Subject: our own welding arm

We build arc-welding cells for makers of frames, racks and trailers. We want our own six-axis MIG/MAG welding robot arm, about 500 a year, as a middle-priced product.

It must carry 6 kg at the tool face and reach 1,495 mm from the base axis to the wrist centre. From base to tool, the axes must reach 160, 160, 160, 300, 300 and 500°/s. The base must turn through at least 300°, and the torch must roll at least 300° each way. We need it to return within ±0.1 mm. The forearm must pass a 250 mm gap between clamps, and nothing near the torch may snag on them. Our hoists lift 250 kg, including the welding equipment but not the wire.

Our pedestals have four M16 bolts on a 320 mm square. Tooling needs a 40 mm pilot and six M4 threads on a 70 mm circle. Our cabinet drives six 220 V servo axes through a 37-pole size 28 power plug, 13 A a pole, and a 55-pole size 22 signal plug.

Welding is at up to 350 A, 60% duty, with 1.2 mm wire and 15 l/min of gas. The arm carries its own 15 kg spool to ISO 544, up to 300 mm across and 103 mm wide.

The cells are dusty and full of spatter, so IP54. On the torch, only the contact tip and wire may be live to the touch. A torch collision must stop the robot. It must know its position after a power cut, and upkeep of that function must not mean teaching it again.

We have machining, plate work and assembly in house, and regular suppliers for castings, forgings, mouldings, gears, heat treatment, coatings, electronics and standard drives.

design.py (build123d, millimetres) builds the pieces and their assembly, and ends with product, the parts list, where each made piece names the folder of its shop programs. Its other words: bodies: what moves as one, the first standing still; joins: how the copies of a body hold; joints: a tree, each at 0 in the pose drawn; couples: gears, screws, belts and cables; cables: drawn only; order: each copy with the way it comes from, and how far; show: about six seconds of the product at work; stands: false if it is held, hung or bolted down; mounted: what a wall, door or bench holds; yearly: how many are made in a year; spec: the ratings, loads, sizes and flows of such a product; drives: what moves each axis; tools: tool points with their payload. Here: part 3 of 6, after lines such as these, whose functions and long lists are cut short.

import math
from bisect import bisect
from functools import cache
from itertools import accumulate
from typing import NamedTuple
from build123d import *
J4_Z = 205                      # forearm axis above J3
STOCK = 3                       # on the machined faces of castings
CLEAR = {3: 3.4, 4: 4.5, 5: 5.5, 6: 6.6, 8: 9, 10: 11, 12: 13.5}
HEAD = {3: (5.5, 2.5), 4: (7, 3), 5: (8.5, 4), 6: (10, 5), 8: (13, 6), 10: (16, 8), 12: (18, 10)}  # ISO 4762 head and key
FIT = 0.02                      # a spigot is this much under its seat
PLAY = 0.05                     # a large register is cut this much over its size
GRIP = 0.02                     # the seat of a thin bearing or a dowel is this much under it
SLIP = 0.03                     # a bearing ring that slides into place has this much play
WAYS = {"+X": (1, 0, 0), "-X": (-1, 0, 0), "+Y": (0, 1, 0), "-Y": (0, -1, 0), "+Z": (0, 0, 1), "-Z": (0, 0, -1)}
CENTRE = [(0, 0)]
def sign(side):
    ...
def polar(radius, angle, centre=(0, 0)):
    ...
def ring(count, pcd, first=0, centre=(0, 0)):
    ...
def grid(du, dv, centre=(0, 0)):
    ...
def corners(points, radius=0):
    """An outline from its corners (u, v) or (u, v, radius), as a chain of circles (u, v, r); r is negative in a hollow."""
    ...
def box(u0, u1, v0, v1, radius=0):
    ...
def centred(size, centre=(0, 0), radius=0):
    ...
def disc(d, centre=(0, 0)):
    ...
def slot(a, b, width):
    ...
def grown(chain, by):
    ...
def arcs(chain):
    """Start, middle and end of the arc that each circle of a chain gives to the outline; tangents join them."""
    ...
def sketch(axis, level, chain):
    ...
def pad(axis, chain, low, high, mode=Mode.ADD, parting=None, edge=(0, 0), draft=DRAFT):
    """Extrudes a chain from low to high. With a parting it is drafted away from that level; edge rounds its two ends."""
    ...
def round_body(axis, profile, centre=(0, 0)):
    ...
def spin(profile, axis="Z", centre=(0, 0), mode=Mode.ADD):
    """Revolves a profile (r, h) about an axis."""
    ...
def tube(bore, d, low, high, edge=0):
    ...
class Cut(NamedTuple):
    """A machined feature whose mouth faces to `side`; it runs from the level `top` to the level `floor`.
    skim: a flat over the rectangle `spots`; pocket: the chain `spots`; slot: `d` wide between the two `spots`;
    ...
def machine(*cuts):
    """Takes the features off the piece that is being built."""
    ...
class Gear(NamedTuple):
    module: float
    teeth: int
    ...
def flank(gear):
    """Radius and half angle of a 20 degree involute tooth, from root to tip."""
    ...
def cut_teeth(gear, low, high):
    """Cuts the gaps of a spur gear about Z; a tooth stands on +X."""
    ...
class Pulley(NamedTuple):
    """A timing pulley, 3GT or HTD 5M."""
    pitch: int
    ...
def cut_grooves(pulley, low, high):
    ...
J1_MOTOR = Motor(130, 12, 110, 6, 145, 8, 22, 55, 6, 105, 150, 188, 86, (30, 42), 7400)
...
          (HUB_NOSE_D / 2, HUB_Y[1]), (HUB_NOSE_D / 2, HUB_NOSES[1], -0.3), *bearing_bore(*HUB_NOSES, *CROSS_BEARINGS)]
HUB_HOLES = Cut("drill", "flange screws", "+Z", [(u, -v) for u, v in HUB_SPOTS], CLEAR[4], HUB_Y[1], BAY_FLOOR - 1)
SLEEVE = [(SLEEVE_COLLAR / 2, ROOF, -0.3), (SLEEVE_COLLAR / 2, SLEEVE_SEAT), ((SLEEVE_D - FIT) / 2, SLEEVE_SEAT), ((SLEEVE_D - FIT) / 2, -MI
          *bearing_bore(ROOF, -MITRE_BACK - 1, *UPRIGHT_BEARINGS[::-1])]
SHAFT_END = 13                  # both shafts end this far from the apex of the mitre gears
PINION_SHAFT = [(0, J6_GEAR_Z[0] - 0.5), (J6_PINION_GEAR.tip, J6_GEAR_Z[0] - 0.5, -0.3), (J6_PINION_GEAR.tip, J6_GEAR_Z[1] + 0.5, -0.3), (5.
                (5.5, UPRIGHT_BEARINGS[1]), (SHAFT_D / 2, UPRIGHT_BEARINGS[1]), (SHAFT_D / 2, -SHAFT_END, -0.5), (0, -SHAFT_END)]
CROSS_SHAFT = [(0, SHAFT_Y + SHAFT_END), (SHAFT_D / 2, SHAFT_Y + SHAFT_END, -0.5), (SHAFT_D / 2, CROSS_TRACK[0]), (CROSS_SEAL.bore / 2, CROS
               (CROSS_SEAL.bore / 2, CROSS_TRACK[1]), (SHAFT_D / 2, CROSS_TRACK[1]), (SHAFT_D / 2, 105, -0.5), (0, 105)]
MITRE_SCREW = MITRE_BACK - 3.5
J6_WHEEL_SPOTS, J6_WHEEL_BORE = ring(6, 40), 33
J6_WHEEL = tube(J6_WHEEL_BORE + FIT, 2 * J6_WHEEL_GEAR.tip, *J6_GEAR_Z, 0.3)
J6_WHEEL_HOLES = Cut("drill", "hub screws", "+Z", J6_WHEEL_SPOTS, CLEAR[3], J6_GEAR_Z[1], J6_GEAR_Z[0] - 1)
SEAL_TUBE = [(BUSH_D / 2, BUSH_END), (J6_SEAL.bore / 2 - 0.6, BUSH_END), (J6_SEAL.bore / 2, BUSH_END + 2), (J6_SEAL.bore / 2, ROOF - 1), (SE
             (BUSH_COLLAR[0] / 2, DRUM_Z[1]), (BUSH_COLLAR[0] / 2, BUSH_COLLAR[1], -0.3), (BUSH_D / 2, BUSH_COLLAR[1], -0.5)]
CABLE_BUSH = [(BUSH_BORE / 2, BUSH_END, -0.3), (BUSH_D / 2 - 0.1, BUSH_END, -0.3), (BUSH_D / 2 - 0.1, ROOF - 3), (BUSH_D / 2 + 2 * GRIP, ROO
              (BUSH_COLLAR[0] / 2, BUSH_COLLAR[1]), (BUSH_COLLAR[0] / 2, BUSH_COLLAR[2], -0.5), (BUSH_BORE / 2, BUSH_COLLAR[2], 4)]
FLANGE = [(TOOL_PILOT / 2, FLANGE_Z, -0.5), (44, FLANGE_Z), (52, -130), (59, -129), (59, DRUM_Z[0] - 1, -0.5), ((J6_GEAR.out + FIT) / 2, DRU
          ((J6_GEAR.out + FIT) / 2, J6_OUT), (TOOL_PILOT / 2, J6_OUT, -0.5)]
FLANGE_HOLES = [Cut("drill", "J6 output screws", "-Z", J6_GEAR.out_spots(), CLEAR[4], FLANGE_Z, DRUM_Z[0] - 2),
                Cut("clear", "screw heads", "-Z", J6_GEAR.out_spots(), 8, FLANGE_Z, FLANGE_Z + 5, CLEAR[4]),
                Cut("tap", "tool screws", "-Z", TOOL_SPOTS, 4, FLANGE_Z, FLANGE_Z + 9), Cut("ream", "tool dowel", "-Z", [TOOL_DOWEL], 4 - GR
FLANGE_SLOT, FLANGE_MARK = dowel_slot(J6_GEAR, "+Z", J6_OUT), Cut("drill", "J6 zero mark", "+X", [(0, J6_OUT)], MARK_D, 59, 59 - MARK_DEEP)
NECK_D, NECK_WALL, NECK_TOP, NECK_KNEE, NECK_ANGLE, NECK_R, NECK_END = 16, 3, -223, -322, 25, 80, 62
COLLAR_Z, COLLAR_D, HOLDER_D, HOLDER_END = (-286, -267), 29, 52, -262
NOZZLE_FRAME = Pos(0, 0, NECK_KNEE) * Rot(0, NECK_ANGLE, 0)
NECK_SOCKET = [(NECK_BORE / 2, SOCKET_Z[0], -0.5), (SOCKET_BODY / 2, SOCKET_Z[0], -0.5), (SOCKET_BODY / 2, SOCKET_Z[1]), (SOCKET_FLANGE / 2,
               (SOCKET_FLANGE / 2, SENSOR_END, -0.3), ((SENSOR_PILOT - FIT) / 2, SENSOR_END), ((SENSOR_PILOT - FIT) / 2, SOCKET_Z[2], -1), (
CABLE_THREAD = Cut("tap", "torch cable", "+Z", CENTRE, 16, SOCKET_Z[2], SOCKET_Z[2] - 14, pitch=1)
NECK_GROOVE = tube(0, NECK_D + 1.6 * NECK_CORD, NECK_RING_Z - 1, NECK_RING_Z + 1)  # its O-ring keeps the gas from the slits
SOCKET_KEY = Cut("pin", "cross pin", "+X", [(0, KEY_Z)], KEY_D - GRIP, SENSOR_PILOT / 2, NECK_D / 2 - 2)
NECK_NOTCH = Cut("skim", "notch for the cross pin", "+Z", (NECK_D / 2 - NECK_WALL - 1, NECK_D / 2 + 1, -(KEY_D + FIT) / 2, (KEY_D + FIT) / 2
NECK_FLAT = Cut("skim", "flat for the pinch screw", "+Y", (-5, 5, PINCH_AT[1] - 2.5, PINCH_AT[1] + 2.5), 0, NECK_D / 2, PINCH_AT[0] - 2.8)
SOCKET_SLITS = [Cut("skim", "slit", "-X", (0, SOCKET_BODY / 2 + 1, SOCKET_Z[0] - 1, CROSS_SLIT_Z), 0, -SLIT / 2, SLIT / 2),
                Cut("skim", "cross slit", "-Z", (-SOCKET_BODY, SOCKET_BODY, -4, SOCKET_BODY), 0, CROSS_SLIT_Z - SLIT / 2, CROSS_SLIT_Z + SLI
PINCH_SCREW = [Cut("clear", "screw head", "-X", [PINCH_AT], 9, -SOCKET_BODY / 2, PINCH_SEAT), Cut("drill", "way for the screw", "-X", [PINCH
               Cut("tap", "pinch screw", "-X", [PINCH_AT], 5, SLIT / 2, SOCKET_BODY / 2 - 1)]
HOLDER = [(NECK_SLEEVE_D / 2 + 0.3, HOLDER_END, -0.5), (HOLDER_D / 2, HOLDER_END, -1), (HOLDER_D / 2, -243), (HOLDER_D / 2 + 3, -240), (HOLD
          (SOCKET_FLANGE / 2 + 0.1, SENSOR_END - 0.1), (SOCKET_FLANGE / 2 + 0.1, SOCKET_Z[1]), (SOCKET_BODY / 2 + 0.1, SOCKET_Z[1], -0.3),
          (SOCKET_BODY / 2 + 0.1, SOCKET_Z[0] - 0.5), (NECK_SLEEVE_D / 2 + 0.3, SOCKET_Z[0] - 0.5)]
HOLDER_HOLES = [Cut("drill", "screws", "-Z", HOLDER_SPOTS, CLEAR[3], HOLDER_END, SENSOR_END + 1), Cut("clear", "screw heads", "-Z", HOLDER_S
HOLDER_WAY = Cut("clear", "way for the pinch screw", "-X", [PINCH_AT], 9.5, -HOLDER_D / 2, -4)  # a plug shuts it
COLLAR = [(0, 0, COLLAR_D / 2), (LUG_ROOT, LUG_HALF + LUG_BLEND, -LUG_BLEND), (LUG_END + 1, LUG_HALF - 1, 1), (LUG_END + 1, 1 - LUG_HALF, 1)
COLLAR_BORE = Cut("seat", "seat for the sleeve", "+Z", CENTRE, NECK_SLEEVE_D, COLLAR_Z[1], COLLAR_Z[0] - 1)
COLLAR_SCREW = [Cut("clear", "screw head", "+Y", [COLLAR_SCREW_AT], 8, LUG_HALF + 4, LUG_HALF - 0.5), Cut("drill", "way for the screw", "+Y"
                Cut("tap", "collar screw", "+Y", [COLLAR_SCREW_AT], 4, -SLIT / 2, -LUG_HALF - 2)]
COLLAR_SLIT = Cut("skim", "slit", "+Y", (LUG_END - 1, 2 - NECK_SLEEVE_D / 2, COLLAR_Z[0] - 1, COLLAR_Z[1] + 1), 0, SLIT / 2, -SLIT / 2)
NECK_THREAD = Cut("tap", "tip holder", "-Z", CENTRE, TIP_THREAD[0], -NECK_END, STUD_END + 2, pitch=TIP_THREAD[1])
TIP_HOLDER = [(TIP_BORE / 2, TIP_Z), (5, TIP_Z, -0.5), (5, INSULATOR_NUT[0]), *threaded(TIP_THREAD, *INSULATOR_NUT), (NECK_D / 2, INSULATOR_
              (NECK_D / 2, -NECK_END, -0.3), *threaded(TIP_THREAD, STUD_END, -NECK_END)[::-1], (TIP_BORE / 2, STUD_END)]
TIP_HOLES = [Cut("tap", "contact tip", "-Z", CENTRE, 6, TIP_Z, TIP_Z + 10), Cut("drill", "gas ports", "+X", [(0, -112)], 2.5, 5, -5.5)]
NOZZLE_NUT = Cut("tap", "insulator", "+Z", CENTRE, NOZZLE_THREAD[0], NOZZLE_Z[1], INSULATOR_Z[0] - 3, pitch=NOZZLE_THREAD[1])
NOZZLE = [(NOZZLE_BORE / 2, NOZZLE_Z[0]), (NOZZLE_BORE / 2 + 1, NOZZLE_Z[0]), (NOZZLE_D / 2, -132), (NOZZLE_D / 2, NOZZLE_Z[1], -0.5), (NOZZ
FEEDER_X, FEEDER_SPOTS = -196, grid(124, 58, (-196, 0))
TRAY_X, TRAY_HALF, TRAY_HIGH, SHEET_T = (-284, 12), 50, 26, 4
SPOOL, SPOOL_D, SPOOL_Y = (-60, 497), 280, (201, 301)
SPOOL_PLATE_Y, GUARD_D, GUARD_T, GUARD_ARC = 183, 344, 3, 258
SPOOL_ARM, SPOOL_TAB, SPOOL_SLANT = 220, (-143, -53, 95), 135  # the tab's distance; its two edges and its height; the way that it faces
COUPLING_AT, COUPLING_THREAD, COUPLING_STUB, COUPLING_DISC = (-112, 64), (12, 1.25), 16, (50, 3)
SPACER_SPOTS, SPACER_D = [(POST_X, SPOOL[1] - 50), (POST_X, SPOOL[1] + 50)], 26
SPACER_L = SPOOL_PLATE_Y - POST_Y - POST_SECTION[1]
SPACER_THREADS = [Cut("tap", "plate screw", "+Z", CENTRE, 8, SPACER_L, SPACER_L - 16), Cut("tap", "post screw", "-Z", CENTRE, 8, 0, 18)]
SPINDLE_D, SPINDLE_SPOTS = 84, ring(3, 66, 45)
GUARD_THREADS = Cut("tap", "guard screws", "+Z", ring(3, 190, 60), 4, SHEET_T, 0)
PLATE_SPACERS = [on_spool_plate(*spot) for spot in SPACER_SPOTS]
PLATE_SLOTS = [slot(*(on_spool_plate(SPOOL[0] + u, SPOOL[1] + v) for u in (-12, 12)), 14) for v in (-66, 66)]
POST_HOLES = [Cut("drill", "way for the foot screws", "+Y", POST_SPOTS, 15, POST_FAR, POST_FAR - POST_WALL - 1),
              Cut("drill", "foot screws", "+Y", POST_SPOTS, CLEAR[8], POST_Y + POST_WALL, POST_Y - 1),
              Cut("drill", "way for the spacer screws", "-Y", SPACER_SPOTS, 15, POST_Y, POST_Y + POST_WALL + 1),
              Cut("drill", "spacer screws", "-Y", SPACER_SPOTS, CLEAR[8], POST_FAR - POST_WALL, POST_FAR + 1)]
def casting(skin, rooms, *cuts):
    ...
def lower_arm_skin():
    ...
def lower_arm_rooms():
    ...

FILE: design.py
def make_lower_arm():
    return casting(lower_arm_skin(), lower_arm_rooms(), *ARM_INNER, *ARM_OUTER, *ARM_DRAINS, *ARM_JIG)


def belt_case():
    with BuildPart() as part:
        pad("X", BELT_CASE, BARREL_X[0] - 5, 80)
        pad("Y", box(0, 76, 120, 290, 6), 0, 180, Mode.INTERSECT, parting=0)
    return part.part


def elbow_block():
    """The body under the barrel; its right side falls in toward the J3 ring."""
    with BuildPart() as part:
        pad("Y", box(BARREL_X[0] - 5, BLOCK_X + 2, BLOCK_Z - 1, J4_Z - 8, 10), BLOCK_Y[0], BLOCK_Y[1] - 4, parting=0, edge=(4, 4))
        pad("X", corners([(-90, 220), (-90, 200), (-36, 78), (90, 78), (90, 220)]), 0, 210, Mode.INTERSECT)
    return part.part


@cache
def elbow_skin():
    back = BARREL_X[0] - 5
    with BuildPart() as elbow:
        pad("Y", [(0, 0, ELBOW_RING / 2 + 1), (126, 60, 22), (180, 108, 8), (100, 110, 8), (60, TRAY_Z + STOCK + 10, -10), (-74, TRAY_Z + STOCK - 6, 6)],
            J3_CASE + 2, ELBOW_LEFT, parting=0, edge=(0, 3))
        pad("Y", disc(ELBOW_RING), J3_CASE - STOCK, J3_CASE + 6, parting=J3_CASE + 6)
        add(elbow_block())
        spin([(0, back - 0.5), (BARREL_D / 2, back - 0.5), (BARREL_D / 2, BARREL_X[1] + STOCK), (0, BARREL_X[1] + STOCK)], "X", J4)
        add(belt_case())
        pad("Y", box(JUNCTION[0] - 2, BLOCK_X + 1, BLOCK_Z + 2, 150, 8), 60, BLOCK_Y[1] + STOCK, parting=0)
        pad("Y", box(CAP_AT[0] - 34, CAP_AT[0] + 34, BLOCK_Z + 1, CAP_AT[1] + 33, 8), CAP_Y - STOCK, -31, parting=0)
        for x in TOP_PADS:
            pad("Y", box(x - 12, x + 12, 250, TOP_PAD_Z + STOCK, 3), -42, 42, parting=0)
        pad("Y", corners([(-26, -60), (26, -60), (22, -107), (-22, -107)], 4), -12, 2, parting=0, draft=2)
        pad("Y", box(BARREL_X[1] - 21, BARREL_X[1] - 1, J4_Z - J4_LUG - 9, J4_Z - 72, 4), -12, 12, parting=0)
        pad("Y", [(0, 0, 57), (32, 62, 10), (-32, 62, 10)], J3_MOTOR_Y + STOCK, ELBOW_LEFT + 1, Mode.SUBTRACT, ELBOW_LEFT, (2, 0), draft=2)
    return elbow.part


@cache
def elbow_rooms():
    wall = J4_MOTOR_X - STOCK
    with BuildPart() as rooms:
        spin([(0, 10), (64, 10), (64, wall, 4), (44.5, wall), (44.5, 80), (69, 80, 5), (69, 172, 5), (56, 172), (56, J4_CASE + STOCK), (67, J4_CASE + STOCK), (67, 245), (0, 245)], "X", J4)
        pad("X", box(20, 170, J4_Z - 45, J4_Z + 45, 7), 10, wall)
        pad("X", box(-24, 24, 116, 160, 10), 10, wall)
        pad("X", box(-20, 20, 118, 142, 10), wall - 2, 90)
        pad("Y", box(72, BLOCK_X - 12, BLOCK_Z + 8, 139, 8), -35, BLOCK_Y[1] - 11, edge=(4, 4))
        pad("Y", box(84, 166, 128, 180, 8), -48, BLOCK_Y[1] - 12, edge=(4, 4))
        pad("Y", box(98, 168, 104, 136, 8), 60, 95)
        spin([(0, -42), (56, -42), (56, 8, 5), (14, 8), (14, 40), (0, 40)], "Y")
        pad("Y", corners([(72, -40), (220, -40), (220, 78), (96, 78), (82, 20)], 8), -20, 42, edge=(4, 4))  # the pocket between the front ribs
    return rooms.part


def make_elbow():
    return casting(elbow_skin(), elbow_rooms(), *ELBOW_RIGHT, *ELBOW_LEFT_CUTS, *ELBOW_FRONT, *ELBOW_REAR, *ELBOW_ABOVE, *ELBOW_JIG)


def forearm_web():
    """The left web that runs from under the belt bay in to the J4 disc."""
    rows = [(DISC_X[1] - 12, 30, 90, -40, 67), (-360, 30, 90, -28, 75), (-270, 30, 90, -22, 80), (-180, 13, 90, -25, 84), (-100, -4, 90, -32, 87), (-40, -20, 89, -37, 88)]  # x, then height and Y of its top and bottom edge
    with BuildPart() as web:
        loft([sketch("X", x, corners([(out_low - 9, low - 0.4), (out_low, low, 4), (out, high), (out - 12, high)])) for x, high, out, low, out_low in rows], ruled=True)
    return web.part


@cache
def forearm_skin():
    with BuildPart() as gap:
        pad("Y", box(-470, 80, -90, 120), -PRONG_Y, PRONG_Y)
        pad("Y", corners(BRIDGE, 3), -80, 80, Mode.SUBTRACT)
        pad("Y", box(-475, -440, 26, 120), -80, 80, Mode.SUBTRACT)
        for way in (-1, 1):  # a rib stiffens the top of each prong
            ribs = [sketch("X", x, corners([(way * 74, z - 42), (way * 63, z - 34), (way * 63, z + 20), (way * 74, z + 20)])) for x, z in ((-226, 99), (-74, 68))]
            loft(ribs, mode=Mode.SUBTRACT)
    with BuildPart() as forearm:
        pad("Y", grown(SIDE, 2), -RIM_Y - STOCK, RIM_Y + STOCK, parting=0)
        add(gap.part, mode=Mode.SUBTRACT)
        add(forearm_web())
        add(forearm_web().mirror(Plane.XZ))
        spin([(0, DISC_X[0] - STOCK), (DISC_D / 2, DISC_X[0] - STOCK), (DISC_D / 2, DISC_X[1], 3), (0, DISC_X[1])], "X")
        pad("Y", box(DISC_X[0] + 1, DISC_X[0] + 15, -J4_LUG - 9, -70, 4), -12, 12, parting=0)
        spin([(0, -75), (NOSE_D / 2 - 1, -75), (NOSE_D / 2 - 1, -65, 3), (J5_HOUSING / 2, -65, 1.5), (J5_HOUSING / 2, -49, 4), (0, -49)], "Y")  # J5 housing
        for way in (-1, 1):
            pad("Y", grown(SIDE, -RIM), *sorted((way * (BAY_FLOOR + 2), way * 98)), Mode.SUBTRACT, way * RIM_Y, draft=2)
    return forearm.part


@cache
def forearm_rooms():
    with BuildPart() as rooms:
        pad("Y", corners(TUNNEL, 4), -PRONG_Y + 1, PRONG_Y - 1)
        pad("Y", disc(48, J5_MOTOR_AT), -110, -60, parting=-60)
        pad("Y", disc(48, J6_MOTOR_AT), 60, 110, parting=60)
        pad("Y", disc(67), -110, 110, parting=0, draft=1)
        pad("Z", LEAD_SLOT, 20, 36)
        spin(tube(0, 44, DISC_X[0] - 12, DISC_X[1] + 4), "X")
    return rooms.part


def make_forearm():
    return casting(forearm_skin(), forearm_rooms(), *FOREARM_RIGHT, *FOREARM_LEFT, *FOREARM_REAR, *FOREARM_JIG)


def cover_cuts(way):
    side, inward = ("+Y", "-Y")[::way]
    return (Cut("skim", "gasket face", inward, (-466, 72, -72, 112), 0, way * (RIM_Y + GASKET_GAP - 2), way * (RIM_Y + GASKET_GAP)),
            Cut("pin", "limiters", side, COVER_SPOTS, LIMITER[1] - 0.1, way * COVER_Y, way * RIM_Y),
            Cut("clear", "screw heads", side, COVER_SPOTS, 8, way * (COVER_Y + 1), way * COVER_SEAT, CLEAR[4]))


@cache
def cover_skin(way):
    """The belt cover of the left (1) or right (-1) prong."""
    rim = RIM_Y + GASKET_GAP
    with BuildPart() as cover:
        loft([sketch("Y", way * y, grown(SIDE, by)) for y, by in ((rim - 2, 0), (COVER_Y - 8, -0.4), (COVER_Y - 1.5, -5), (COVER_Y, -9))], ruled=True)
        if way < 0:  # a shallow round panel on the wrist axis
            spin([(0, 1 - COVER_Y), (48, 1 - COVER_Y), (52, -1 - COVER_Y), (0, -1 - COVER_Y)], "Y", mode=Mode.SUBTRACT)
    return cover.part


@cache
def cover_room(way):
    with BuildPart() as room:
        loft([sketch("Y", way * y, grown(SIDE, by)) for y, by in ((RIM_Y - 2, 1 - RIM), (COVER_Y - COVER_WALL - 2, -RIM), (COVER_Y - COVER_WALL, -RIM - 2))], ruled=True)
        for spot in COVER_SPOTS:
            pad("Y", disc(14, spot), *sorted((way * (RIM_Y - 3), way * COVER_Y)), Mode.SUBTRACT, way * COVER_Y, draft=2)
    return room.part


def make_left_cover():
    return casting(cover_skin(1), cover_room(1), *cover_cuts(1))


def make_right_cover():
    return casting(cover_skin(-1), cover_room(-1), *cover_cuts(-1))


def wrist_cheek_column():
    with BuildPart() as part:
        pad("Y", [(0, 0, 54), (-40, -72, 8), (40, -72, 8)], LEFT_CHEEK[0] - 2, 62)
        pad("X", corners([(LEFT_CHEEK[0], -90), (70, -90), (70, 70), (LEFT_CHEEK[0], 70)], 3), -58, 58, Mode.INTERSECT, parting=0)
        spin(tube(0, DRUM_WRIST - 0.6, -90, 70), mode=Mode.INTERSECT)
    return part.part


@cache
def wrist_skin():
    with BuildPart() as wrist:
        spin([(0, DRUM_Z[0] - 6), (DRUM_WRIST / 2, DRUM_Z[0] - 6), (DRUM_WRIST / 2, DRUM_Z[1] + 3, 6), (0, DRUM_Z[1] + 3)])
        pad("X", box(-70, 70, DRUM_Z[0] - STOCK, DRUM_Z[1] + 2, 4), -62, 62, Mode.INTERSECT, parting=0)
        add(wrist_cheek_column())
        spin(tube(0, 90, 30, LEFT_CHEEK[1] + 5), "Y")
        pad("X", box(-70, LEFT_CHEEK[1] + STOCK, -140, 70, 4), -62, 62, Mode.INTERSECT, parting=0)
        for hole, d in WRIST_DIMPLES:
            pad("X", disc(d, *hole.spots), *sorted((hole.top, sign(hole.side) * DRUM_WRIST / 2)), Mode.SUBTRACT, hole.top, draft=-5)
    return wrist.part

def make_wrist_housing():
    return casting(wrist_skin(), None, *WRIST_UNDER, *WRIST_ABOVE, *WRIST_LEFT, SLEEVE_SCREW, *WRIST_GREASE, WRIST_MARK)


# ---------------------------------------------------------------- turned pieces, gears and pulleys, each about its own Z
def turned(profile, *cuts):
    with BuildPart() as part:
        spin(profile)
        machine(*cuts)
    return part.part


def make_j1_tube():
    return turned(J1_TUBE)


def make_j1_liner():
    return turned(J1_LINER)


def make_j1_buffer():
    return turned(BUFFER)


def make_j1_wheel():
    with BuildPart() as wheel:
        spin(J1_WHEEL)
        cut_teeth(WHEEL, *WHEEL_Z)
        machine(*WHEEL_HOLES)
    return wheel.part


def make_j1_pinion():
    with BuildPart() as pinion:
        spin(J1_PINION)
        cut_teeth(PINION, *PINION_Z[:2])
        pad("Z", box(0, PINION_KEYWAY, -J1_MOTOR.key / 2, J1_MOTOR.key / 2), PINION_Z[0], PINION_Z[2], Mode.SUBTRACT)  # DIN 6885
        machine(PINION_SCREW)
    return pinion.part


def make_j4_shaft():
    return turned(J4_SHAFT, *J4_SHAFT_HOLES)


def make_j4_pulley():
    with BuildPart() as pulley:
        spin(J4_PULLEY)
        cut_grooves(J4_BIG, *J4_PULLEY_X[1:])
        machine(*J4_PULLEY_HOLES)
    return pulley.part


PULLEY_RING_T, STAKE = 0.5, 0.5  # a pulley's second flange is a steel ring; a ring punch stakes the spigot this far over it


class Hubbed(NamedTuple):
    """A pulley with hub, flange and teeth from z = 0 up, held by a set screw on the shaft's flat and a second one a quarter turn on."""
    pulley: Pulley
    bore: float
    hub: float
    levels: tuple               # top of hub, flange and teeth
    screw: int
    spigot: float = 0           # over the teeth, for a second flange

    @property
    def rim(self):
        return self.pulley.tip + 2

    @property
    def end(self):
        return self.levels[2] + (PULLEY_RING_T + STAKE if self.spigot else 0)

    @property
    def profile(self):
        (hub, flange, top), tip = self.levels, self.pulley.tip
        nose = [(tip, top), (self.spigot / 2, top), (self.spigot / 2, self.end)] if self.spigot else [(tip, top, -0.3)]
        return [((self.bore + FIT) / 2, 0, -0.3), (self.hub / 2, 0, -0.3), (self.hub / 2, hub), (self.rim, hub), (self.rim, flange),
                (tip, flange), *nose, ((self.bore + FIT) / 2, self.end, -0.3)]

    @property
    def set_screws(self):
        return [Cut("tap", "set screw", side, [(0, self.levels[0] / 2)], self.screw, self.hub / 2, self.bore / 2 - 2) for side in ("+X", "+Y")]


J4_MOTOR_PULLEY = Hubbed(J4_SMALL, J4_MOTOR.shaft, 28, (7.5, 9, 20), 4)
# The wrist belts are long and narrow, and J4 stands their shafts upright: each of their pulleys has two flanges
WRIST_PULLEY = Hubbed(SMALL, SHAFT_D, 20, (5.5, 6.5, 13.5), 3, 18)
J5_SHAFT = 10
J5_PULLEY = Hubbed(BIG, J5_SHAFT, 22, WRIST_PULLEY.levels, 3, 32)


def hubbed_pulley(sizes):
    with BuildPart() as pulley:
        spin(sizes.profile)
        cut_grooves(sizes.pulley, *sizes.levels[1:])
        machine(*sizes.set_screws)
    return pulley.part


def staked_pulley(sizes):
    r, end = sizes.spigot / 2, sizes.end
    with BuildPart() as pulley:
        add(hubbed_pulley(sizes))
        spin(tube(sizes.spigot, sizes.spigot + 2 * STAKE, end - STAKE, end))
        spin([(r - 2 * STAKE, end), (r - STAKE, end - STAKE), (r, end)], mode=Mode.SUBTRACT)
    return pulley.part


def make_j4_motor_pulley():
    return hubbed_pulley(J4_MOTOR_PULLEY)


def make_wrist_pulley():
    return staked_pulley(WRIST_PULLEY)


def make_j5_pulley():
    return staked_pulley(J5_PULLEY)


def make_j4_spacer():
    return turned(J4_SPACER)


def make_guide_tube():
    return turned(GUIDE_TUBE)


def make_torch_guide():
    return turned(TORCH_GUIDE)


def make_j6_input_hub():
    return turned(J6_HUB, HUB_HOLES)


def make_sleeve():
    return turned(SLEEVE)


def shaft_flat(name, low, high):
    return Cut("skim", name, "+X", (-5, 5, low, high), 0, SHAFT_D / 2 + 1, SHAFT_D / 2 - FLAT)


PINION_FLAT = shaft_flat("flat for the mitre gear", -MITRE_BACK + 0.5, -SHAFT_END + 1)
CROSS_FLATS = [shaft_flat("flat for the mitre gear", SHAFT_Y + SHAFT_END - 1, SHAFT_Y + MITRE_BACK - 0.5), shaft_flat("flat for the pulley", 98, 106)]


def make_pinion_shaft():
    with BuildPart() as shaft:
        spin(PINION_SHAFT)
        cut_teeth(J6_PINION_GEAR, J6_GEAR_Z[0] - 0.5, J6_GEAR_Z[1] + 0.5)
        machine(PINION_FLAT)
    return shaft.part


def make_cross_shaft():
    return turned(CROSS_SHAFT, *CROSS_FLATS)


def make_j6_wheel():
    with BuildPart() as wheel:
        spin(J6_WHEEL)
        cut_teeth(J6_WHEEL_GEAR, *J6_GEAR_Z)
        machine(J6_WHEEL_HOLES)
    return wheel.part


def make_seal_tube():
    return turned(SEAL_TUBE)


def make_cable_bush():
    return turned(CABLE_BUSH)


def make_flange():
    return turned(FLANGE, *FLANGE_HOLES, FLANGE_SLOT, FLANGE_MARK)


def make_neck_holder():
    return turned(HOLDER, *HOLDER_HOLES, HOLDER_WAY)


def make_neck_socket():
    with BuildPart() as socket:
        spin(NECK_SOCKET)
        spin(NECK_GROOVE, mode=Mode.SUBTRACT)
        machine(CABLE_THREAD, SOCKET_KEY, *PINCH_SCREW, *SOCKET_SLITS)
    return socket.part


def make_nozzle():
    return turned(NOZZLE, NOZZLE_NUT)


def make_tip_holder():
    return turned(TIP_HOLDER, *TIP_HOLES)


SPACER = tube(0, SPACER_D, 0, SPACER_L, 0.5)


def make_spacer():
    return turned(SPACER, *SPACER_THREADS)


NECK_TANGENT = NECK_R * math.tan(math.radians(NECK_ANGLE / 2))


def along_neck(bore, d, top):
    """A tube that follows the neck's bend."""
    with BuildPart() as bent:
        with BuildLine() as path:
            FilletPolyline((0, 0, top), (0, 0, NECK_KNEE), (NOZZLE_FRAME * Pos(0, 0, -NECK_END)).position, radius=NECK_R)
        with BuildSketch(Plane.XY.offset(top)):
            Circle(d / 2)
            Circle(bore / 2, mode=Mode.SUBTRACT)
        sweep(path=path.line)
    return bent.part


def make_neck():
    with BuildPart() as neck:
        add(along_neck(NECK_D - 2 * NECK_WALL, NECK_D, NECK_TOP))
        with Locations(NOZZLE_FRAME):
            add(round_body("Z", NECK_THREAD.profile()), mode=Mode.SUBTRACT)
        machine(NECK_NOTCH, NECK_FLAT)
    return neck.part


# ---------------------------------------------------------------- milled, sawn and sheet pieces
def make_wrist_cheek():
    with BuildPart() as cheek:
        pad("Y", CHEEK, *CHEEK_Y[:2])
        pad("Y", disc(CHEEK_BOSS), *CHEEK_Y[1:])
        machine(*CHEEK_OUTSIDE, *CHEEK_INSIDE, *CHEEK_FOOT, CHEEK_MARK)
    return cheek.part


def make_j1_stop():
    with BuildPart() as stop:
        pad("Z", STOP, *STOP_Z)
        machine(*STOP_HOLES)
        with Locations(*BUFFER_FRAMES):
            add(round_body("Z", STOP_THREAD.profile()), mode=Mode.SUBTRACT)
    return stop.part


def make_collar():
    with BuildPart() as collar:
        pad("Z", COLLAR, *COLLAR_Z)
        machine(COLLAR_BORE, *COLLAR_SCREW, COLLAR_SLIT)
    return collar.part


JUNCTION_OUTLINE = box(*JUNCTION, 6)


def make_junction_box():
    with BuildPart() as case:
        pad("Y", JUNCTION_OUTLINE, BLOCK_Y[1], JUNCTION_Y)
        machine(JUNCTION_ROOM, TERMINAL_THREADS, *JUNCTION_HOLES, *JUNCTION_LEADS)
    return case.part


def make_post():
    wide, deep, wall = POST_SECTION
    with BuildPart() as post:
        pad("Z", box(POST_X - wide / 2, POST_X + wide / 2, POST_Y, POST_Y + deep, 2 * wall), *POST_Z)
        pad("Z", grown(box(POST_X - wide / 2, POST_X + wide / 2, POST_Y, POST_Y + deep, 2 * wall), -wall), *POST_Z, Mode.SUBTRACT)
        machine(*POST_HOLES)
    return post.part


class Flat(NamedTuple):
    """A laser-cut blank: its outline and the chains that are cut out of it, lying from `level` up along `axis`."""
    axis: str
    level: float
    thickness: float
    chain: list
    holes: list = []


def round_holes(spots, d):
    return [disc(d, spot) for spot in spots]


def slots(spots, d):
    """Two millimetres each way, to tension a belt."""
    return [slot((u - 2, v), (u + 2, v), d) for u, v in spots]


def plate(flat, *cuts):
    with BuildPart() as part:
        pad(flat.axis, flat.chain, flat.level, flat.level + flat.thickness)
        for hole in flat.holes:
            extrude(sketch(flat.axis, flat.level, hole), flat.thickness, dir=WAYS["+" + flat.axis], mode=Mode.SUBTRACT)
        machine(*cuts)
    return part.part


def motor_threads(motor, sizes):
    return Cut("tap", "motor screws", "+Z", motor.spots(), motor.screw, sizes[2], 0)


COVER_HOLE, LID_HOLE = 64, 36
CONNECTOR_PLATE = Flat("X", BOX_BACK - PLATE_T, PLATE_T, box(*PLATE, 6),
                       [*round_holes(PLATE_SPOTS, CLEAR[5]), disc(SOCKETS["power"][0] + 1, POWER_AT), disc(SOCKETS["signal"][0] + 1, SIGNAL_AT),
                        disc(WELD_THREAD[0] + 0.5, WELD_AT), disc(GAS_THREAD[0] + 0.5, GAS_AT)])
BELLY_PLATE = Flat("Z", BELLY_Z - BELLY_T, BELLY_T, disc(BELLY_D), [*round_holes(BELLY_SPOTS, CLEAR[4]), *round_holes(ring(4, 130), 8)])
BATTERY_COVER = Flat("X", BATTERY_IN - PLATE_T, PLATE_T, centred(BATTERY_COVER_SIZE, BATTERY_AT, 6), round_holes(BATTERY_SPOTS, CLEAR[4]))
BATTERY_GASKET = Flat("X", BOX_BACK - (BATTERY_GAP + BATTERY_GASKET_T) / 2, BATTERY_GASKET_T, BATTERY_COVER.chain, [centred(BATTERY_WINDOW, BATTERY_AT, 3), *BATTERY_COVER.holes])
TURRET_LID = Flat("Z", SHELF_TOP, LID_T, LID, [*round_holes(LID_SPOTS, CLEAR[4]), disc(LID_HOLE, HARNESS_AT)])
LID_THREADS = [Cut("tap", "harness flange screws", "+Z", grid(*HARNESS_PITCH, HARNESS_AT), 4, SHELF_TOP + LID_T, SHELF_TOP),
               Cut("tap", "terminal block screws", "-Z", grid(TERMINAL_PITCH, 0, TURRET_TERMINALS)[:2], 3, SHELF_TOP, SHELF_TOP + LID_T)]
ELBOW_COVER = Flat("X", BARREL_X[0] - BELT_COVER_T, BELT_COVER_T, grown(BELT_COVER, -0.5), [*round_holes(BELT_COVER_SPOTS, CLEAR[4]), disc(COVER_HOLE, J4), COVER_SLOT])
J4_RETAINER = Flat("X", J4_BEARING_X - RETAINER[2], RETAINER[2], disc(RETAINER[1], J4), [disc(RETAINER[0], J4), *round_holes(RETAINER_SPOTS, CLEAR[4])])
J4_MOTOR_PLATE = Flat("Z", 0, J4_PLATE[2], box(-J4_PLATE[0] / 2 - 1, J4_PLATE[0] / 2 + 1, -J4_PLATE[1] / 2, J4_PLATE[1] / 2, 6),
                      [disc(J4_MOTOR.pilot + 0.3), *slots([(u - J4_MOTOR_AT[0], v - J4_Z) for u, v in J4_PLATE_SPOTS], CLEAR[4])])
WRIST_MOTOR_PLATE = Flat("Z", 0, WRIST_PLATE[2], box(-WRIST_PLATE[0] / 2, WRIST_PLATE[0] / 2, -WRIST_PLATE[1] / 2, WRIST_PLATE[1] / 2, 6),
                         [disc(WRIST_MOTOR.pilot + 0.3), *slots(grid(*WRIST_PLATE_SQUARE), CLEAR[4])])
J4_PLATE_THREADS, WRIST_PLATE_THREADS = motor_threads(J4_MOTOR, J4_PLATE), motor_threads(WRIST_MOTOR, WRIST_PLATE)
WRIST_PULLEY_RING, J5_PULLEY_RING = (Flat("Z", sizes.levels[2], PULLEY_RING_T, disc(2 * sizes.rim), [disc(sizes.spigot + 0.2)]) for sizes in (WRIST_PULLEY, J5_PULLEY))
GASKET = Flat("Y", -GASKET_T / 2, GASKET_T, SIDE, [grown(SIDE, -RIM - 1), *round_holes(COVER_SPOTS, CLEAR[4])])
# Each hole of a comb is slit through to the edge with a knife, so that the made-up harness is laid in from the side; the slits aren't drawn
HARNESS_COMB = Flat("X", COMB_X, COMB_T, grown(box(*WINDOW, 8), RUBBER_GRIP), [disc(d, (y, COMB_Z)) for y, d in COMB_HOLES.values()])

GUIDE_COMB = Flat("X", 0, GUIDE_COMB_T, disc(GUIDE_BORE + 1), [disc(TORCH_GUIDE_D), *round_holes(GUIDE_LEADS, LEAD)])
GUARD_DISC = Flat("Z", SHEET_T, GUARD_T, disc(GUARD_D), [disc(SPINDLE_D + 2), *round_holes(GUARD_THREADS.spots, CLEAR[5]), *round_holes(PLATE_SPACERS, 15)])
TRAY_HOLES = round_holes(TRAY_SPOTS + FEEDER_SPOTS, CLEAR[6])
TRAY_PINS = [Cut("ream", "rear dowel", "-Z", TRAY_DOWELS[:1], 4 + FIT, TRAY_Z, TRAY_Z + SHEET_T + 1),
             Cut("slot", "slot for the front dowel", "-Z", grid(2 * DOWEL_FLOAT, 0, TRAY_DOWELS[1])[:2], 4 + FIT, TRAY_Z, TRAY_Z + SHEET_T + 0.5)]
SPOOL_BLANK = [(0, 0, 118), (62, -134, -22), (SPOOL_ARM - 2 * SHEET_T - 12, SPOOL_TAB[0] + 6, 6), (SPOOL_ARM - 2 * SHEET_T, SPOOL_TAB[0], 0),
               (SPOOL_ARM - 2 * SHEET_T, SPOOL_TAB[1], 0), (SPOOL_ARM - 2 * SHEET_T - 12, SPOOL_TAB[1] + 10, -10), (140, 8, -22)]
SPOOL_HOLES = [*round_holes(SPINDLE_SPOTS, CLEAR[6]), *round_holes(PLATE_SPACERS, CLEAR[8]), *PLATE_SLOTS]
COUPLING_HOLE = Cut("drill", "conduit coupling", "+X", [COUPLING_AT], COUPLING_THREAD[0] + 0.5, SPOOL_ARM, SPOOL_ARM - SHEET_T - 1)


def make_connector_plate():
    return plate(CONNECTOR_PLATE, *PLATE_THREADS)


def make_belly_plate():
    return plate(BELLY_PLATE)


def make_battery_cover():
    return plate(BATTERY_COVER, BATTERY_THREADS)


def make_battery_gasket():
    return plate(BATTERY_GASKET)


def make_turret_lid():
    return plate(TURRET_LID, *LID_THREADS)


def make_elbow_cover():
    return plate(ELBOW_COVER)


def make_j4_retainer():
    return plate(J4_RETAINER)


def make_j4_motor_plate():
    return plate(J4_MOTOR_PLATE, J4_PLATE_THREADS)


def make_wrist_motor_plate():
    return plate(WRIST_MOTOR_PLATE, WRIST_PLATE_THREADS)


def make_wrist_pulley_ring():
    return plate(WRIST_PULLEY_RING)


def make_j5_pulley_ring():
    return plate(J5_PULLEY_RING)


def make_gasket():
    return plate(GASKET)


def make_harness_comb():
    return plate(HARNESS_COMB)


def make_guide_comb():
    return plate(GUIDE_COMB)


def make_guard_disc():
    return plate(GUARD_DISC)


def make_guard_band():
    with BuildPart() as band:
        with BuildSketch(Plane.XZ):
            with Locations((GUARD_D / 2 - GUARD_T, SHEET_T + GUARD_T)):
                Rectangle(GUARD_T, SPOOL_Y[1] - SPOOL_PLATE_Y - SHEET_T - GUARD_T, align=Align.MIN)
        revolve(axis=Axis.Z, revolution_arc=GUARD_ARC)
    return band.part


def make_feeder_tray():
    with BuildPart() as tray:
        pad("X", box(-TRAY_HALF, TRAY_HALF, TRAY_Z, TRAY_Z + 60, 2 * SHEET_T), *TRAY_X)
        pad("X", box(SHEET_T - TRAY_HALF, TRAY_HALF - SHEET_T, TRAY_Z + SHEET_T, TRAY_Z + 70, SHEET_T), *TRAY_X, Mode.SUBTRACT)
        split(bisect_by=Plane.XY.offset(TRAY_Z + TRAY_HIGH), keep=Keep.BOTTOM)
        for hole in TRAY_HOLES:
            pad("Z", hole, TRAY_Z, TRAY_Z + SHEET_T, Mode.SUBTRACT)
        machine(*TRAY_PINS)
    return tray.part


def make_spool_plate():
    bend = SPOOL_ARM - 2 * SHEET_T
    with BuildPart() as bracket:
        add(plate(Flat("Z", 0, SHEET_T, SPOOL_BLANK, SPOOL_HOLES)))
        pad("Y", corners([(bend - 4, 0), (SPOOL_ARM, 0, 2 * SHEET_T), (SPOOL_ARM, SPOOL_TAB[2]), (SPOOL_ARM - SHEET_T, SPOOL_TAB[2]),
                          (SPOOL_ARM - SHEET_T, SHEET_T, SHEET_T), (bend - 4, SHEET_T)]), *SPOOL_TAB[:2])
        machine(COUPLING_HOLE, GUARD_THREADS)
    return bracket.part


BOARD_PLUG, HOLDER_PIN = (-42, 0), (-10, 0)
HOLDER_PEGS = [(HOLDER_PIN[0] + along, HOLDER_PIN[1] + across) for along, across in ((2.75, 6), (49.25, -6))]  # for a Keystone 2460 AA holder
BATTERY_BOARD = Flat("Z", 0, BOARD[2], centred(BOARD[:2]), round_holes(grid(*BOARD_HOLES), 3.2) + round_holes(HOLDER_PEGS, 2.6))


def make_battery_board():
    return plate(BATTERY_BOARD)


# ---------------------------------------------------------------- bought: servo motors
def motor_section(motor):
    """The square of the frame, relieved at its corners for the screws and their driver."""
    half, relief = motor.frame / 2, motor.pcd / 2 * math.sqrt(0.5) - HEAD[motor.screw][0] / 2 - 0.5
    quarter = [(half, -relief), (half, relief), (relief, relief), (relief, half)][1:]
    return corners([(u * c - v * s, u * s + v * c) for c, s in ((1, 0), (0, 1), (-1, 0), (0, -1)) for u, v in quarter], motor.frame / 60)


def motor_plug(motor, which):
    (outlet, behind), (d, high) = motor.plugs[which], motor.plug
    foot = outlet - 0.6 * high - 3
    spin(tube(0, d, foot, outlet + 0.4 * high, d / 12), "X", (0, -behind))
    if motor.frame > 60:  # the socket's square base
        pad("X", centred((d + 4, d + 4), (0, -behind), d / 10), foot - 2, foot + 3 + 0.3 * high)


@cache
def make_motor_frame(motor):
    half = motor.frame / 2
    with BuildPart() as frame:
        pad("Z", box(-half, half, -half, half), -motor.flange, 0)
        spin(tube(0, 1.27 * motor.frame, -motor.flange, 0), mode=Mode.INTERSECT)
        spin(tube(0, motor.pilot, -1, motor.pilot_h, 0.5))
        pad("Z", motor_section(motor), -motor.stator, -motor.flange)
        if motor.frame > 100:  # cooling ribs
            for v in (-32, -24, -16, 16, 24, 32):
                for u in (-half, half):
                    pad("Z", box(v - 2, v + 2, u - 3, u + 3), 6 - motor.stator, -motor.flange - 14, Mode.SUBTRACT)
        motor_plug(motor, 0)
        spin([(0, motor.pilot_h), (motor.shaft / 2 + 0.05, motor.pilot_h), (motor.shaft / 2 + 0.05, -motor.flange), (0.24 * motor.frame + 0.5, -motor.flange),
              (0.24 * motor.frame + 0.5, 8 - motor.stator), (motor.shaft / 2 + 0.05, 8 - motor.stator), (motor.shaft / 2 + 0.05, -motor.stator), (0, -motor.stator)], mode=Mode.SUBTRACT)
        machine(Cut("clear", "screws", "+Z", motor.spots(), CLEAR[motor.screw], 0, -motor.flange))
    return frame.part


def shaft_thread(motor):
    return Cut("tap", "shaft end", "+Z", CENTRE, motor.screw, motor.shaft_l, motor.shaft_l - 2.4 * motor.screw)


@cache
def make_rotor(motor):
    r, drum = motor.shaft / 2, 0.24 * motor.frame
    with BuildPart() as rotor:
        spin([(0, -motor.brake - 8), (r, -motor.brake - 8), (r, 8.1 - motor.stator), (drum, 8.1 - motor.stator), (drum, -motor.flange - 0.1),
              (r, -motor.flange - 0.1), (r, motor.shaft_l, -0.5), (0, motor.shaft_l)])
        if motor.key:
            pad("Z", box(r - 2, r + KEY_TOP, 0.01 - motor.key / 2, motor.key / 2 - 0.01), motor.pilot_h + 6, motor.shaft_l - 3)
            machine(shaft_thread(motor))
        else:
            pad("Z", box(r - FLAT, r + 1, -r, r), motor.pilot_h + 1, motor.shaft_l, Mode.SUBTRACT)
    return rotor.part


@cache
def make_brake(motor):
    with BuildPart() as brake:
        pad("Z", grown(motor_section(motor), -motor.frame / 130), -motor.brake, -motor.stator)
        spin(tube(0, motor.shaft + 0.1, -motor.brake, -motor.stator), mode=Mode.SUBTRACT)
    return brake.part


@cache
def make_encoder(motor):
    with BuildPart() as encoder:
        spin([(0, -motor.length), (motor.cap / 2, -motor.length, motor.cap / 16), (motor.cap / 2, -motor.brake), (0, -motor.brake)])
        if motor.frame < 100:
            pad("Z", grown(motor_section(motor), -motor.frame / 70), 4 - motor.length, -motor.brake)
        motor_plug(motor, 1)
        spin(tube(0, 0.6 * motor.cap, -motor.brake - 12, -motor.brake), mode=Mode.SUBTRACT)
    return encoder.part


# ---------------------------------------------------------------- bought: reducers
def dowel_seat(gear):
    """In a strain wave reducer the dowel slides in and is bonded: no anvil reaches behind it, and a press would load the roller bearing."""
    d, radius = OUTPUT_DOWELS[gear]
    return Cut("clear", "dowel", "+Z", [(radius, 0)], d + SLIP if gear in INPUT_HUBS else d - GRIP, gear.out_h, gear.out_h - DOWEL_L[d] / 2)


def main_bearing_levels(gear):
    return 3 - gear.pilot_h, gear.inner - 15


def flange_holes(gear):
    return Cut("clear", "flange screws", "+Z", gear.spots(), CLEAR[gear.screw], gear.flange_h, 0)


PILOT_RING_Z, RING_STRETCH = -5, 0.02  # a pilot's O-ring is drawn as it sits, stretched onto its groove


def pilot_ring(gear):
    return gear.pilot - 2 * CORD_GROOVE[1]


def make_cycloid_case(gear):
    r, bore, pilot = gear.out / 2, gear.out / 2 + 1, gear.pilot / 2
    with BuildPart() as case:
        spin([(bore, -gear.pilot_h), (pilot - FIT / 2, -gear.pilot_h, -1), (pilot - FIT / 2, 0), (gear.flange / 2, 0, -0.5), (gear.flange / 2, gear.flange_h, -0.5),
              (pilot, gear.flange_h), (pilot, gear.inner, -1), (bore, gear.inner)])
        for low in main_bearing_levels(gear):
            spin(tube(2 * r, 2 * r + 14, low, low + 12), mode=Mode.SUBTRACT)
        spin(tube(pilot_ring(gear), gear.pilot + 1, PILOT_RING_Z - CORD_GROOVE[0] / 2, PILOT_RING_Z + CORD_GROOVE[0] / 2), mode=Mode.SUBTRACT)
        machine(flange_holes(gear))
    return case.part


def make_main_bearing(gear):
    return turned(tube(gear.out - 7.9, gear.out + 14, 0, 12, 0.5))


def make_cycloid_carrier(gear):
    top = -20 if gear is J1_GEAR else -gear.pilot_h
    with BuildPart() as carrier:
        spin(tube(gear.bore, gear.out - FIT, top, gear.out_h, 0.5))
        for low in main_bearing_levels(gear):
            spin(tube(gear.out - 8, gear.out + 1, low - 0.05, low + 12.05), mode=Mode.SUBTRACT)
        if gear is J1_GEAR:
            spin(tube(0, WHEEL_HUB + 0.1, top, 17), mode=Mode.SUBTRACT)
            machine(Cut("clear", "grease ways", "+Z", ring(3, SUMP_D - 8, -30), 7, gear.out_h, 0))
        middle, (wide, deep) = FACE_RINGS[gear] + CORD, CORD_GROOVE
        spin(tube(middle - wide, middle + wide, gear.out_h - deep, gear.out_h), mode=Mode.SUBTRACT)
        machine(gear.out_threads, dowel_seat(gear))
    return carrier.part


SUN_THREADS = Cut("tap", "wheel screws", "+Z", WHEEL_SPOTS, 6, WHEEL_Z[0] + REGISTER, WHEEL_Z[0] - 11)


def make_j1_sun():
    return turned(tube(58, WHEEL_HUB, J1_CASE - 13.9, WHEEL_Z[0] + REGISTER, 0.5), SUN_THREADS)


def input_seat(motor):
    """Where the seal washer lies, under the screw that draws an input gear onto its motor shaft."""
    return motor.shaft_l + 20


def make_input_gear(motor, seal, length):
    with BuildPart() as gear:
        spin(tube(CLEAR[motor.screw], seal.bore, motor.pilot_h + 1.5, length, 1))
        spin(tube(0, motor.shaft + FIT, 0, motor.shaft_l), mode=Mode.SUBTRACT)
        pad("Z", box(0, motor.shaft / 2 + KEY_TOP + 0.3, -motor.key / 2, motor.key / 2), 0, motor.shaft_l, Mode.SUBTRACT)
        spin(tube(0, HEAD[motor.screw][0] + 2, input_seat(motor), length), mode=Mode.SUBTRACT)
    return gear.part


def roller_ring(gear):
    """Bore, outside diameter and the two faces of the crossed-roller bearing."""
    return gear.out - 12, gear.out + 5, gear.flange_h - (13 if gear.flange_h > 20 else 9), gear.flange_h - 1


def make_circular_spline(gear):
    with BuildPart() as spline:
        spin([(gear.inner / 2 + 3, -gear.pilot_h), ((gear.pilot - FIT) / 2, -gear.pilot_h, -0.5), ((gear.pilot - FIT) / 2, 0), (gear.flange / 2, 0, -0.3),
              (gear.flange / 2, gear.flange_h, -0.3), (gear.out / 2 - 2, gear.flange_h), (gear.out / 2 - 2, 2), (gear.inner / 2 + 3, 2)])
        spin(tube(*roller_ring(gear)), mode=Mode.SUBTRACT)
        spin(tube(INPUT_HUBS[gear] + 0.06, gear.inner + 8, -gear.pilot_h, 4.9 - gear.pilot_h))
        machine(flange_holes(gear))
    return spline.part


def make_roller_bearing(gear):
    return turned(tube(*roller_ring(gear), 0.3))


def make_flexspline(gear):
    cup, hub, r = gear.inner / 2, gear.out / 2 - 6.05, (gear.out - FIT) / 2
    lip = 5 - gear.pilot_h
    return turned([(cup + 0.05, lip), (cup + 2.9, lip), (cup + 2.9, 2.1), (hub, 2.1), (hub, gear.flange_h + 0.5), (r, gear.flange_h + 0.5),
                   (r, gear.out_h, -0.5), (gear.bore / 2, gear.out_h), (gear.bore / 2, gear.flange_h), (cup + 0.05, gear.flange_h)], gear.out_threads, dowel_seat(gear))


J4_INPUT_THREADS = Cut("tap", "shaft screws", "-Z", J4_FLANGE_SPOTS, 4, J4_SHAFT_X[2] - J4_CASE, J4_SHAFT_X[2] - J4_CASE + 7.5)
J6_INPUT_THREADS = Cut("tap", "wheel screws", "-Z", J6_WHEEL_SPOTS, 3, J6_CASE - J6_GEAR_Z[0], J6_CASE - J6_GEAR_Z[0] + 8)


def make_j4_wave_generator():
    face, bore, hub, cam = J4_SHAFT_X[2] - J4_CASE, J4_GEAR.bore / 2, INPUT_HUBS[J4_GEAR] / 2, J4_GEAR.inner / 2
    return turned([(bore, face - REGISTER), (35, face - REGISTER, -0.5), (35, face), (J4_SHAFT_FLANGE / 2, face), (J4_SHAFT_FLANGE / 2, face + 7.5), (hub, face + 7.5),
                   (hub, 5.5 - J4_GEAR.pilot_h), (cam, 5.5 - J4_GEAR.pilot_h), (cam, J4_GEAR.flange_h - 0.1), (bore, J4_GEAR.flange_h - 0.1)], J4_INPUT_THREADS)


def make_j5_wave_generator():
    cam, end = J5_GEAR.inner / 2, BAY_FLOOR - 105
    with BuildPart() as generator:
        spin([(0, end), (J5_SHAFT / 2, end, -0.5), (J5_SHAFT / 2, -10.5), (8, -10.5), (8, -4), (cam, -4), (cam, J5_GEAR.flange_h - 0.1), (0, J5_GEAR.flange_h - 0.1)])
        pad("Z", box(J5_SHAFT / 2 - FLAT, J5_SHAFT, -5, 5), end, -14, Mode.SUBTRACT)
    return generator.part


def make_j6_wave_generator():
    face, bore, hub, cam = J6_CASE - J6_GEAR_Z[0], J6_GEAR.bore / 2, INPUT_HUBS[J6_GEAR] / 2, J6_GEAR.inner / 2
    return turned([(bore, face - 6), (J6_WHEEL_BORE / 2, face - 6, -0.5), (J6_WHEEL_BORE / 2, face), (hub, face), (hub, -12), (cam, -12),
                   (cam, J6_GEAR.flange_h - 0.1), (bore, J6_GEAR.flange_h - 0.1)], J6_INPUT_THREADS)


MITRE_THREAD = Cut("tap", "set screw", "+X", [(0, -MITRE_SCREW)], 3, 10, 2)


def make_mitre_gear():
    """Apex at the origin, hub toward -Z; the teeth have the involute of the back cone and shrink toward the apex."""
    cone, lean = MITRE.radius * math.sqrt(2), math.sqrt(0.5)
    back = Gear(MITRE.module, MITRE.teeth * math.sqrt(2), MITRE.backlash)
    inner = 1 - 5.5 / cone
    side = [polar(r, half) for r, half in flank(back)[:5]] + [(back.tip - 0.1, 0.3)]
    shape = [(back.radius - 2.2, -side[0][1]), *((u, -v) for u, v in side), *side[::-1], (back.radius - 2.2, side[0][1])]
    rims = [[Vector(u * lean, v, (u - 2 * cone) * lean) * f for u, v in shape] for f in (1, inner)]
    tooth = Solid.make_loft([Wire.make_polygon(rim) for rim in rims], ruled=True)
    r, z = (back.radius - 1.25 * MITRE.module) * lean, (back.radius - 1.25 * MITRE.module - 2 * cone) * lean
    with BuildPart() as gear:
        spin([(SHAFT_D / 2 + 0.01, -MITRE_BACK), (10, -MITRE_BACK, -0.3), (10, z - 2), (r - 0.05, z - 0.1), (r * inner + 0.05, z * inner - 0.1), (SHAFT_D / 2 + 0.01, z * inner - 2.5)])
        with PolarLocations(0, MITRE.teeth):
            add(tooth)
        machine(MITRE_THREAD)
    return gear.part


def make_belt(small, big, span, width):
    """Lies about two pulleys, the big one at the origin and the small one on +X; teeth are drawn on the free runs."""
    back, tall = {3: (1.2, 1.1), 5: (1.7, 2)}[big.pitch]
    loop = [(0, 0, big.tip), (span, 0, small.tip)]
    with BuildPart() as belt:
        pad("Z", grown(loop, back), 0, width)
        pad("Z", loop, 0, width, Mode.SUBTRACT)
        (a, _, b), (c, _, d) = arcs(loop)
        tooth = Solid.make_box(0.55 * big.pitch, tall + 0.2, width).moved(Pos(0, -0.2, 0))
        for start, end in ((Vector(b), Vector(c)), (Vector(d), Vector(a))):
            run = end - start
            with Locations(*(Location(Plane(start + run.normalized() * s, x_dir=run, z_dir=(0, 0, 1))) for s in range(16, int(run.length) - 14, big.pitch))):
                add(tooth)
    return belt.part


# ---------------------------------------------------------------- bought: standard parts
@cache
def make_screw(m, length):
    """ISO 4762."""
    head, key = HEAD[m]
    with BuildPart() as screw:
        spin([(0, -length), (m / 2, -length, -min(0.12 * m, 0.6)), (m / 2, 0), (head / 2, 0), (head / 2, m, -0.08 * m), (0, m)])
        with BuildSketch(Plane.XY.offset(m)):
            RegularPolygon(key / 2, 6, major_radius=False)
        extrude(amount=-0.55 * m, mode=Mode.SUBTRACT)
    return screw.part


@cache
def make_set_screw(m, length):
    """ISO 4026, and the DIN 906 plugs."""
    with BuildPart() as screw:
        spin([(0, -length), (m / 2, -length, -min(0.12 * m, 0.6)), (m / 2, 0), (0, 0)])
        with BuildSketch():
            RegularPolygon(m / 4, 6, major_radius=False)
        extrude(amount=-0.39 * length, mode=Mode.SUBTRACT)
    return screw.part


@cache
def make_ring(bearing, outer):
    split = bearing.bore + 0.32 * (bearing.d - bearing.bore)
    return turned(tube(split + 0.1, bearing.d, 0, bearing.width, 0.3) if outer else tube(bearing.bore, split, 0, bearing.width, 0.3))


def make_lip_seal(seal):
    r, rim, w, k = seal.bore / 2, seal.d / 2, seal.width, min(seal.width / 7, 1)
    return turned([(rim, 0), (rim, w, -0.3), (r + k, w), (r + k, 3 * k), (r - 0.1, 2 * k), (r + k, k), (r + 2.5 * k, 1.5 * k), (r + 2.5 * k, w - 2 * k), (rim - 2 * k, w - 2 * k), (rim - 2 * k, 0)])


def make_o_ring(bore, cord=CORD):
    with BuildPart() as o_ring:
        Torus((bore + cord) / 2, cord / 2)
    return o_ring.part


@cache
def make_washer(m):
    bore, d, thickness = WASHERS[m]
    return turned(tube(bore, d, 0, thickness))


def make_seal_washer(m):
    """A steel ring with a rubber lip bonded into its bore, drawn as one ring"""
    bore, d, thickness = SEAL_WASHERS[m]
    return turned(tube(bore, d, 0, thickness))


@cache
def make_dowel(d):
    """ISO 2338."""
    return turned(tube(0, d, 0, DOWEL_L[d], d / 10))


def make_thin_nut(m):
    """ISO 4035."""
    across = {10: 16, 12: 18, 20: 30}[m]
    with BuildPart() as nut:
        with BuildSketch():
            RegularPolygon(across / 2, 6, major_radius=False)
        extrude(amount=m / 2)
        spin(tube(m, across / math.cos(math.radians(30)), 0, m / 2, 0.08 * m), mode=Mode.INTERSECT)
    return nut.part


def make_socket(name):
    """A keyed circular socket with a square flange."""
    shell, square, flange = SOCKETS[name]
    with BuildPart() as socket:
        pad("Z", box(*(w * flange / 2 for w in (-1, 1, -1, 1)), 4), 0, SOCKET_T)
        spin([(0, -16), (shell / 2, -16, -1), (shell / 2, 22, -1), (shell / 2 - 3, 22), (shell / 2 - 3, 8), (0, 8)])
        pad("Z", box(shell / 2 - 5, shell / 2 - 2, -1.5, 1.5), 8, 21)
        machine(Cut("clear", "screws", "+Z", grid(square, square), CLEAR[3], SOCKET_T, 0))
    return socket.part


def make_fitting(thread, thread_l, across, high, bore):
    """A screw-in fitting: threaded stub below z = 0, hexagon and round mouth above."""
    with BuildPart() as fitting:
        with BuildSketch():
            RegularPolygon(across / 2, 6, major_radius=False)
        extrude(amount=0.4 * high)
        spin([(0, -thread_l), (thread / 2, -thread_l, -0.5), (thread / 2, 0.1), (0.46 * across, 0.1), (0.46 * across, high, -1), (0, high)])
        if bore:
            spin(tube(0, bore, -thread_l, high), mode=Mode.SUBTRACT)
    return fitting.part


def make_elbow_gland():
    with BuildPart() as gland:
        add(make_fitting(25, 12, 34, 26, 0))
        spin(tube(0, 22, 0, 27, 1.5), "X", (0, 15))
    return gland.part


BALL_D, BALL_WIDE, BALL_Z = 38, 16, 12  # the flange grips the trunk in a ball, which leans 20 degrees each way and so follows J2


def make_conduit_flange():
    """It opens at a hinge, which isn't drawn"""
    spigot, top = LID_HOLE / 2 - 0.3, BALL_Z + BALL_WIDE / 2
    with BuildPart() as flange:
        pad("Z", box(-28, 28, -22, 22, 6), 0, 4)
        spin([(0, -4), (spigot, -4), (spigot, 3), (21, 3), (21, BALL_Z), (19, top), (0, top)])
        spin(tube(0, TRUNK + 6, -4, top), mode=Mode.SUBTRACT)
        with Locations((0, 0, BALL_Z)):
            Sphere((BALL_D + PLAY) / 2, mode=Mode.SUBTRACT)
        machine(Cut("clear", "screws", "+Z", grid(*HARNESS_PITCH), CLEAR[4], 4, 0))
    return flange.part


def make_conduit_ball():
    """Its two halves are drawn as one"""
    grip, half = TRUNK / 2, BALL_WIDE / 2
    with BuildPart() as ball:
        Sphere(BALL_D / 2)
        spin([(grip, -half), (BALL_D, -half), (BALL_D, half), (grip + 3, half), (grip, 0)], mode=Mode.INTERSECT)
    return ball.part


CAP_HIGH, CAP_NECK = 50, 22     # the harness elbow's knee over its flange, and its mouth from there
CAP_MOUTH = Pos(0, 0, CAP_HIGH) * Rot(0, 0, -40) * Rot(65, 0, 0)  # it looks toward J3, and a little outward
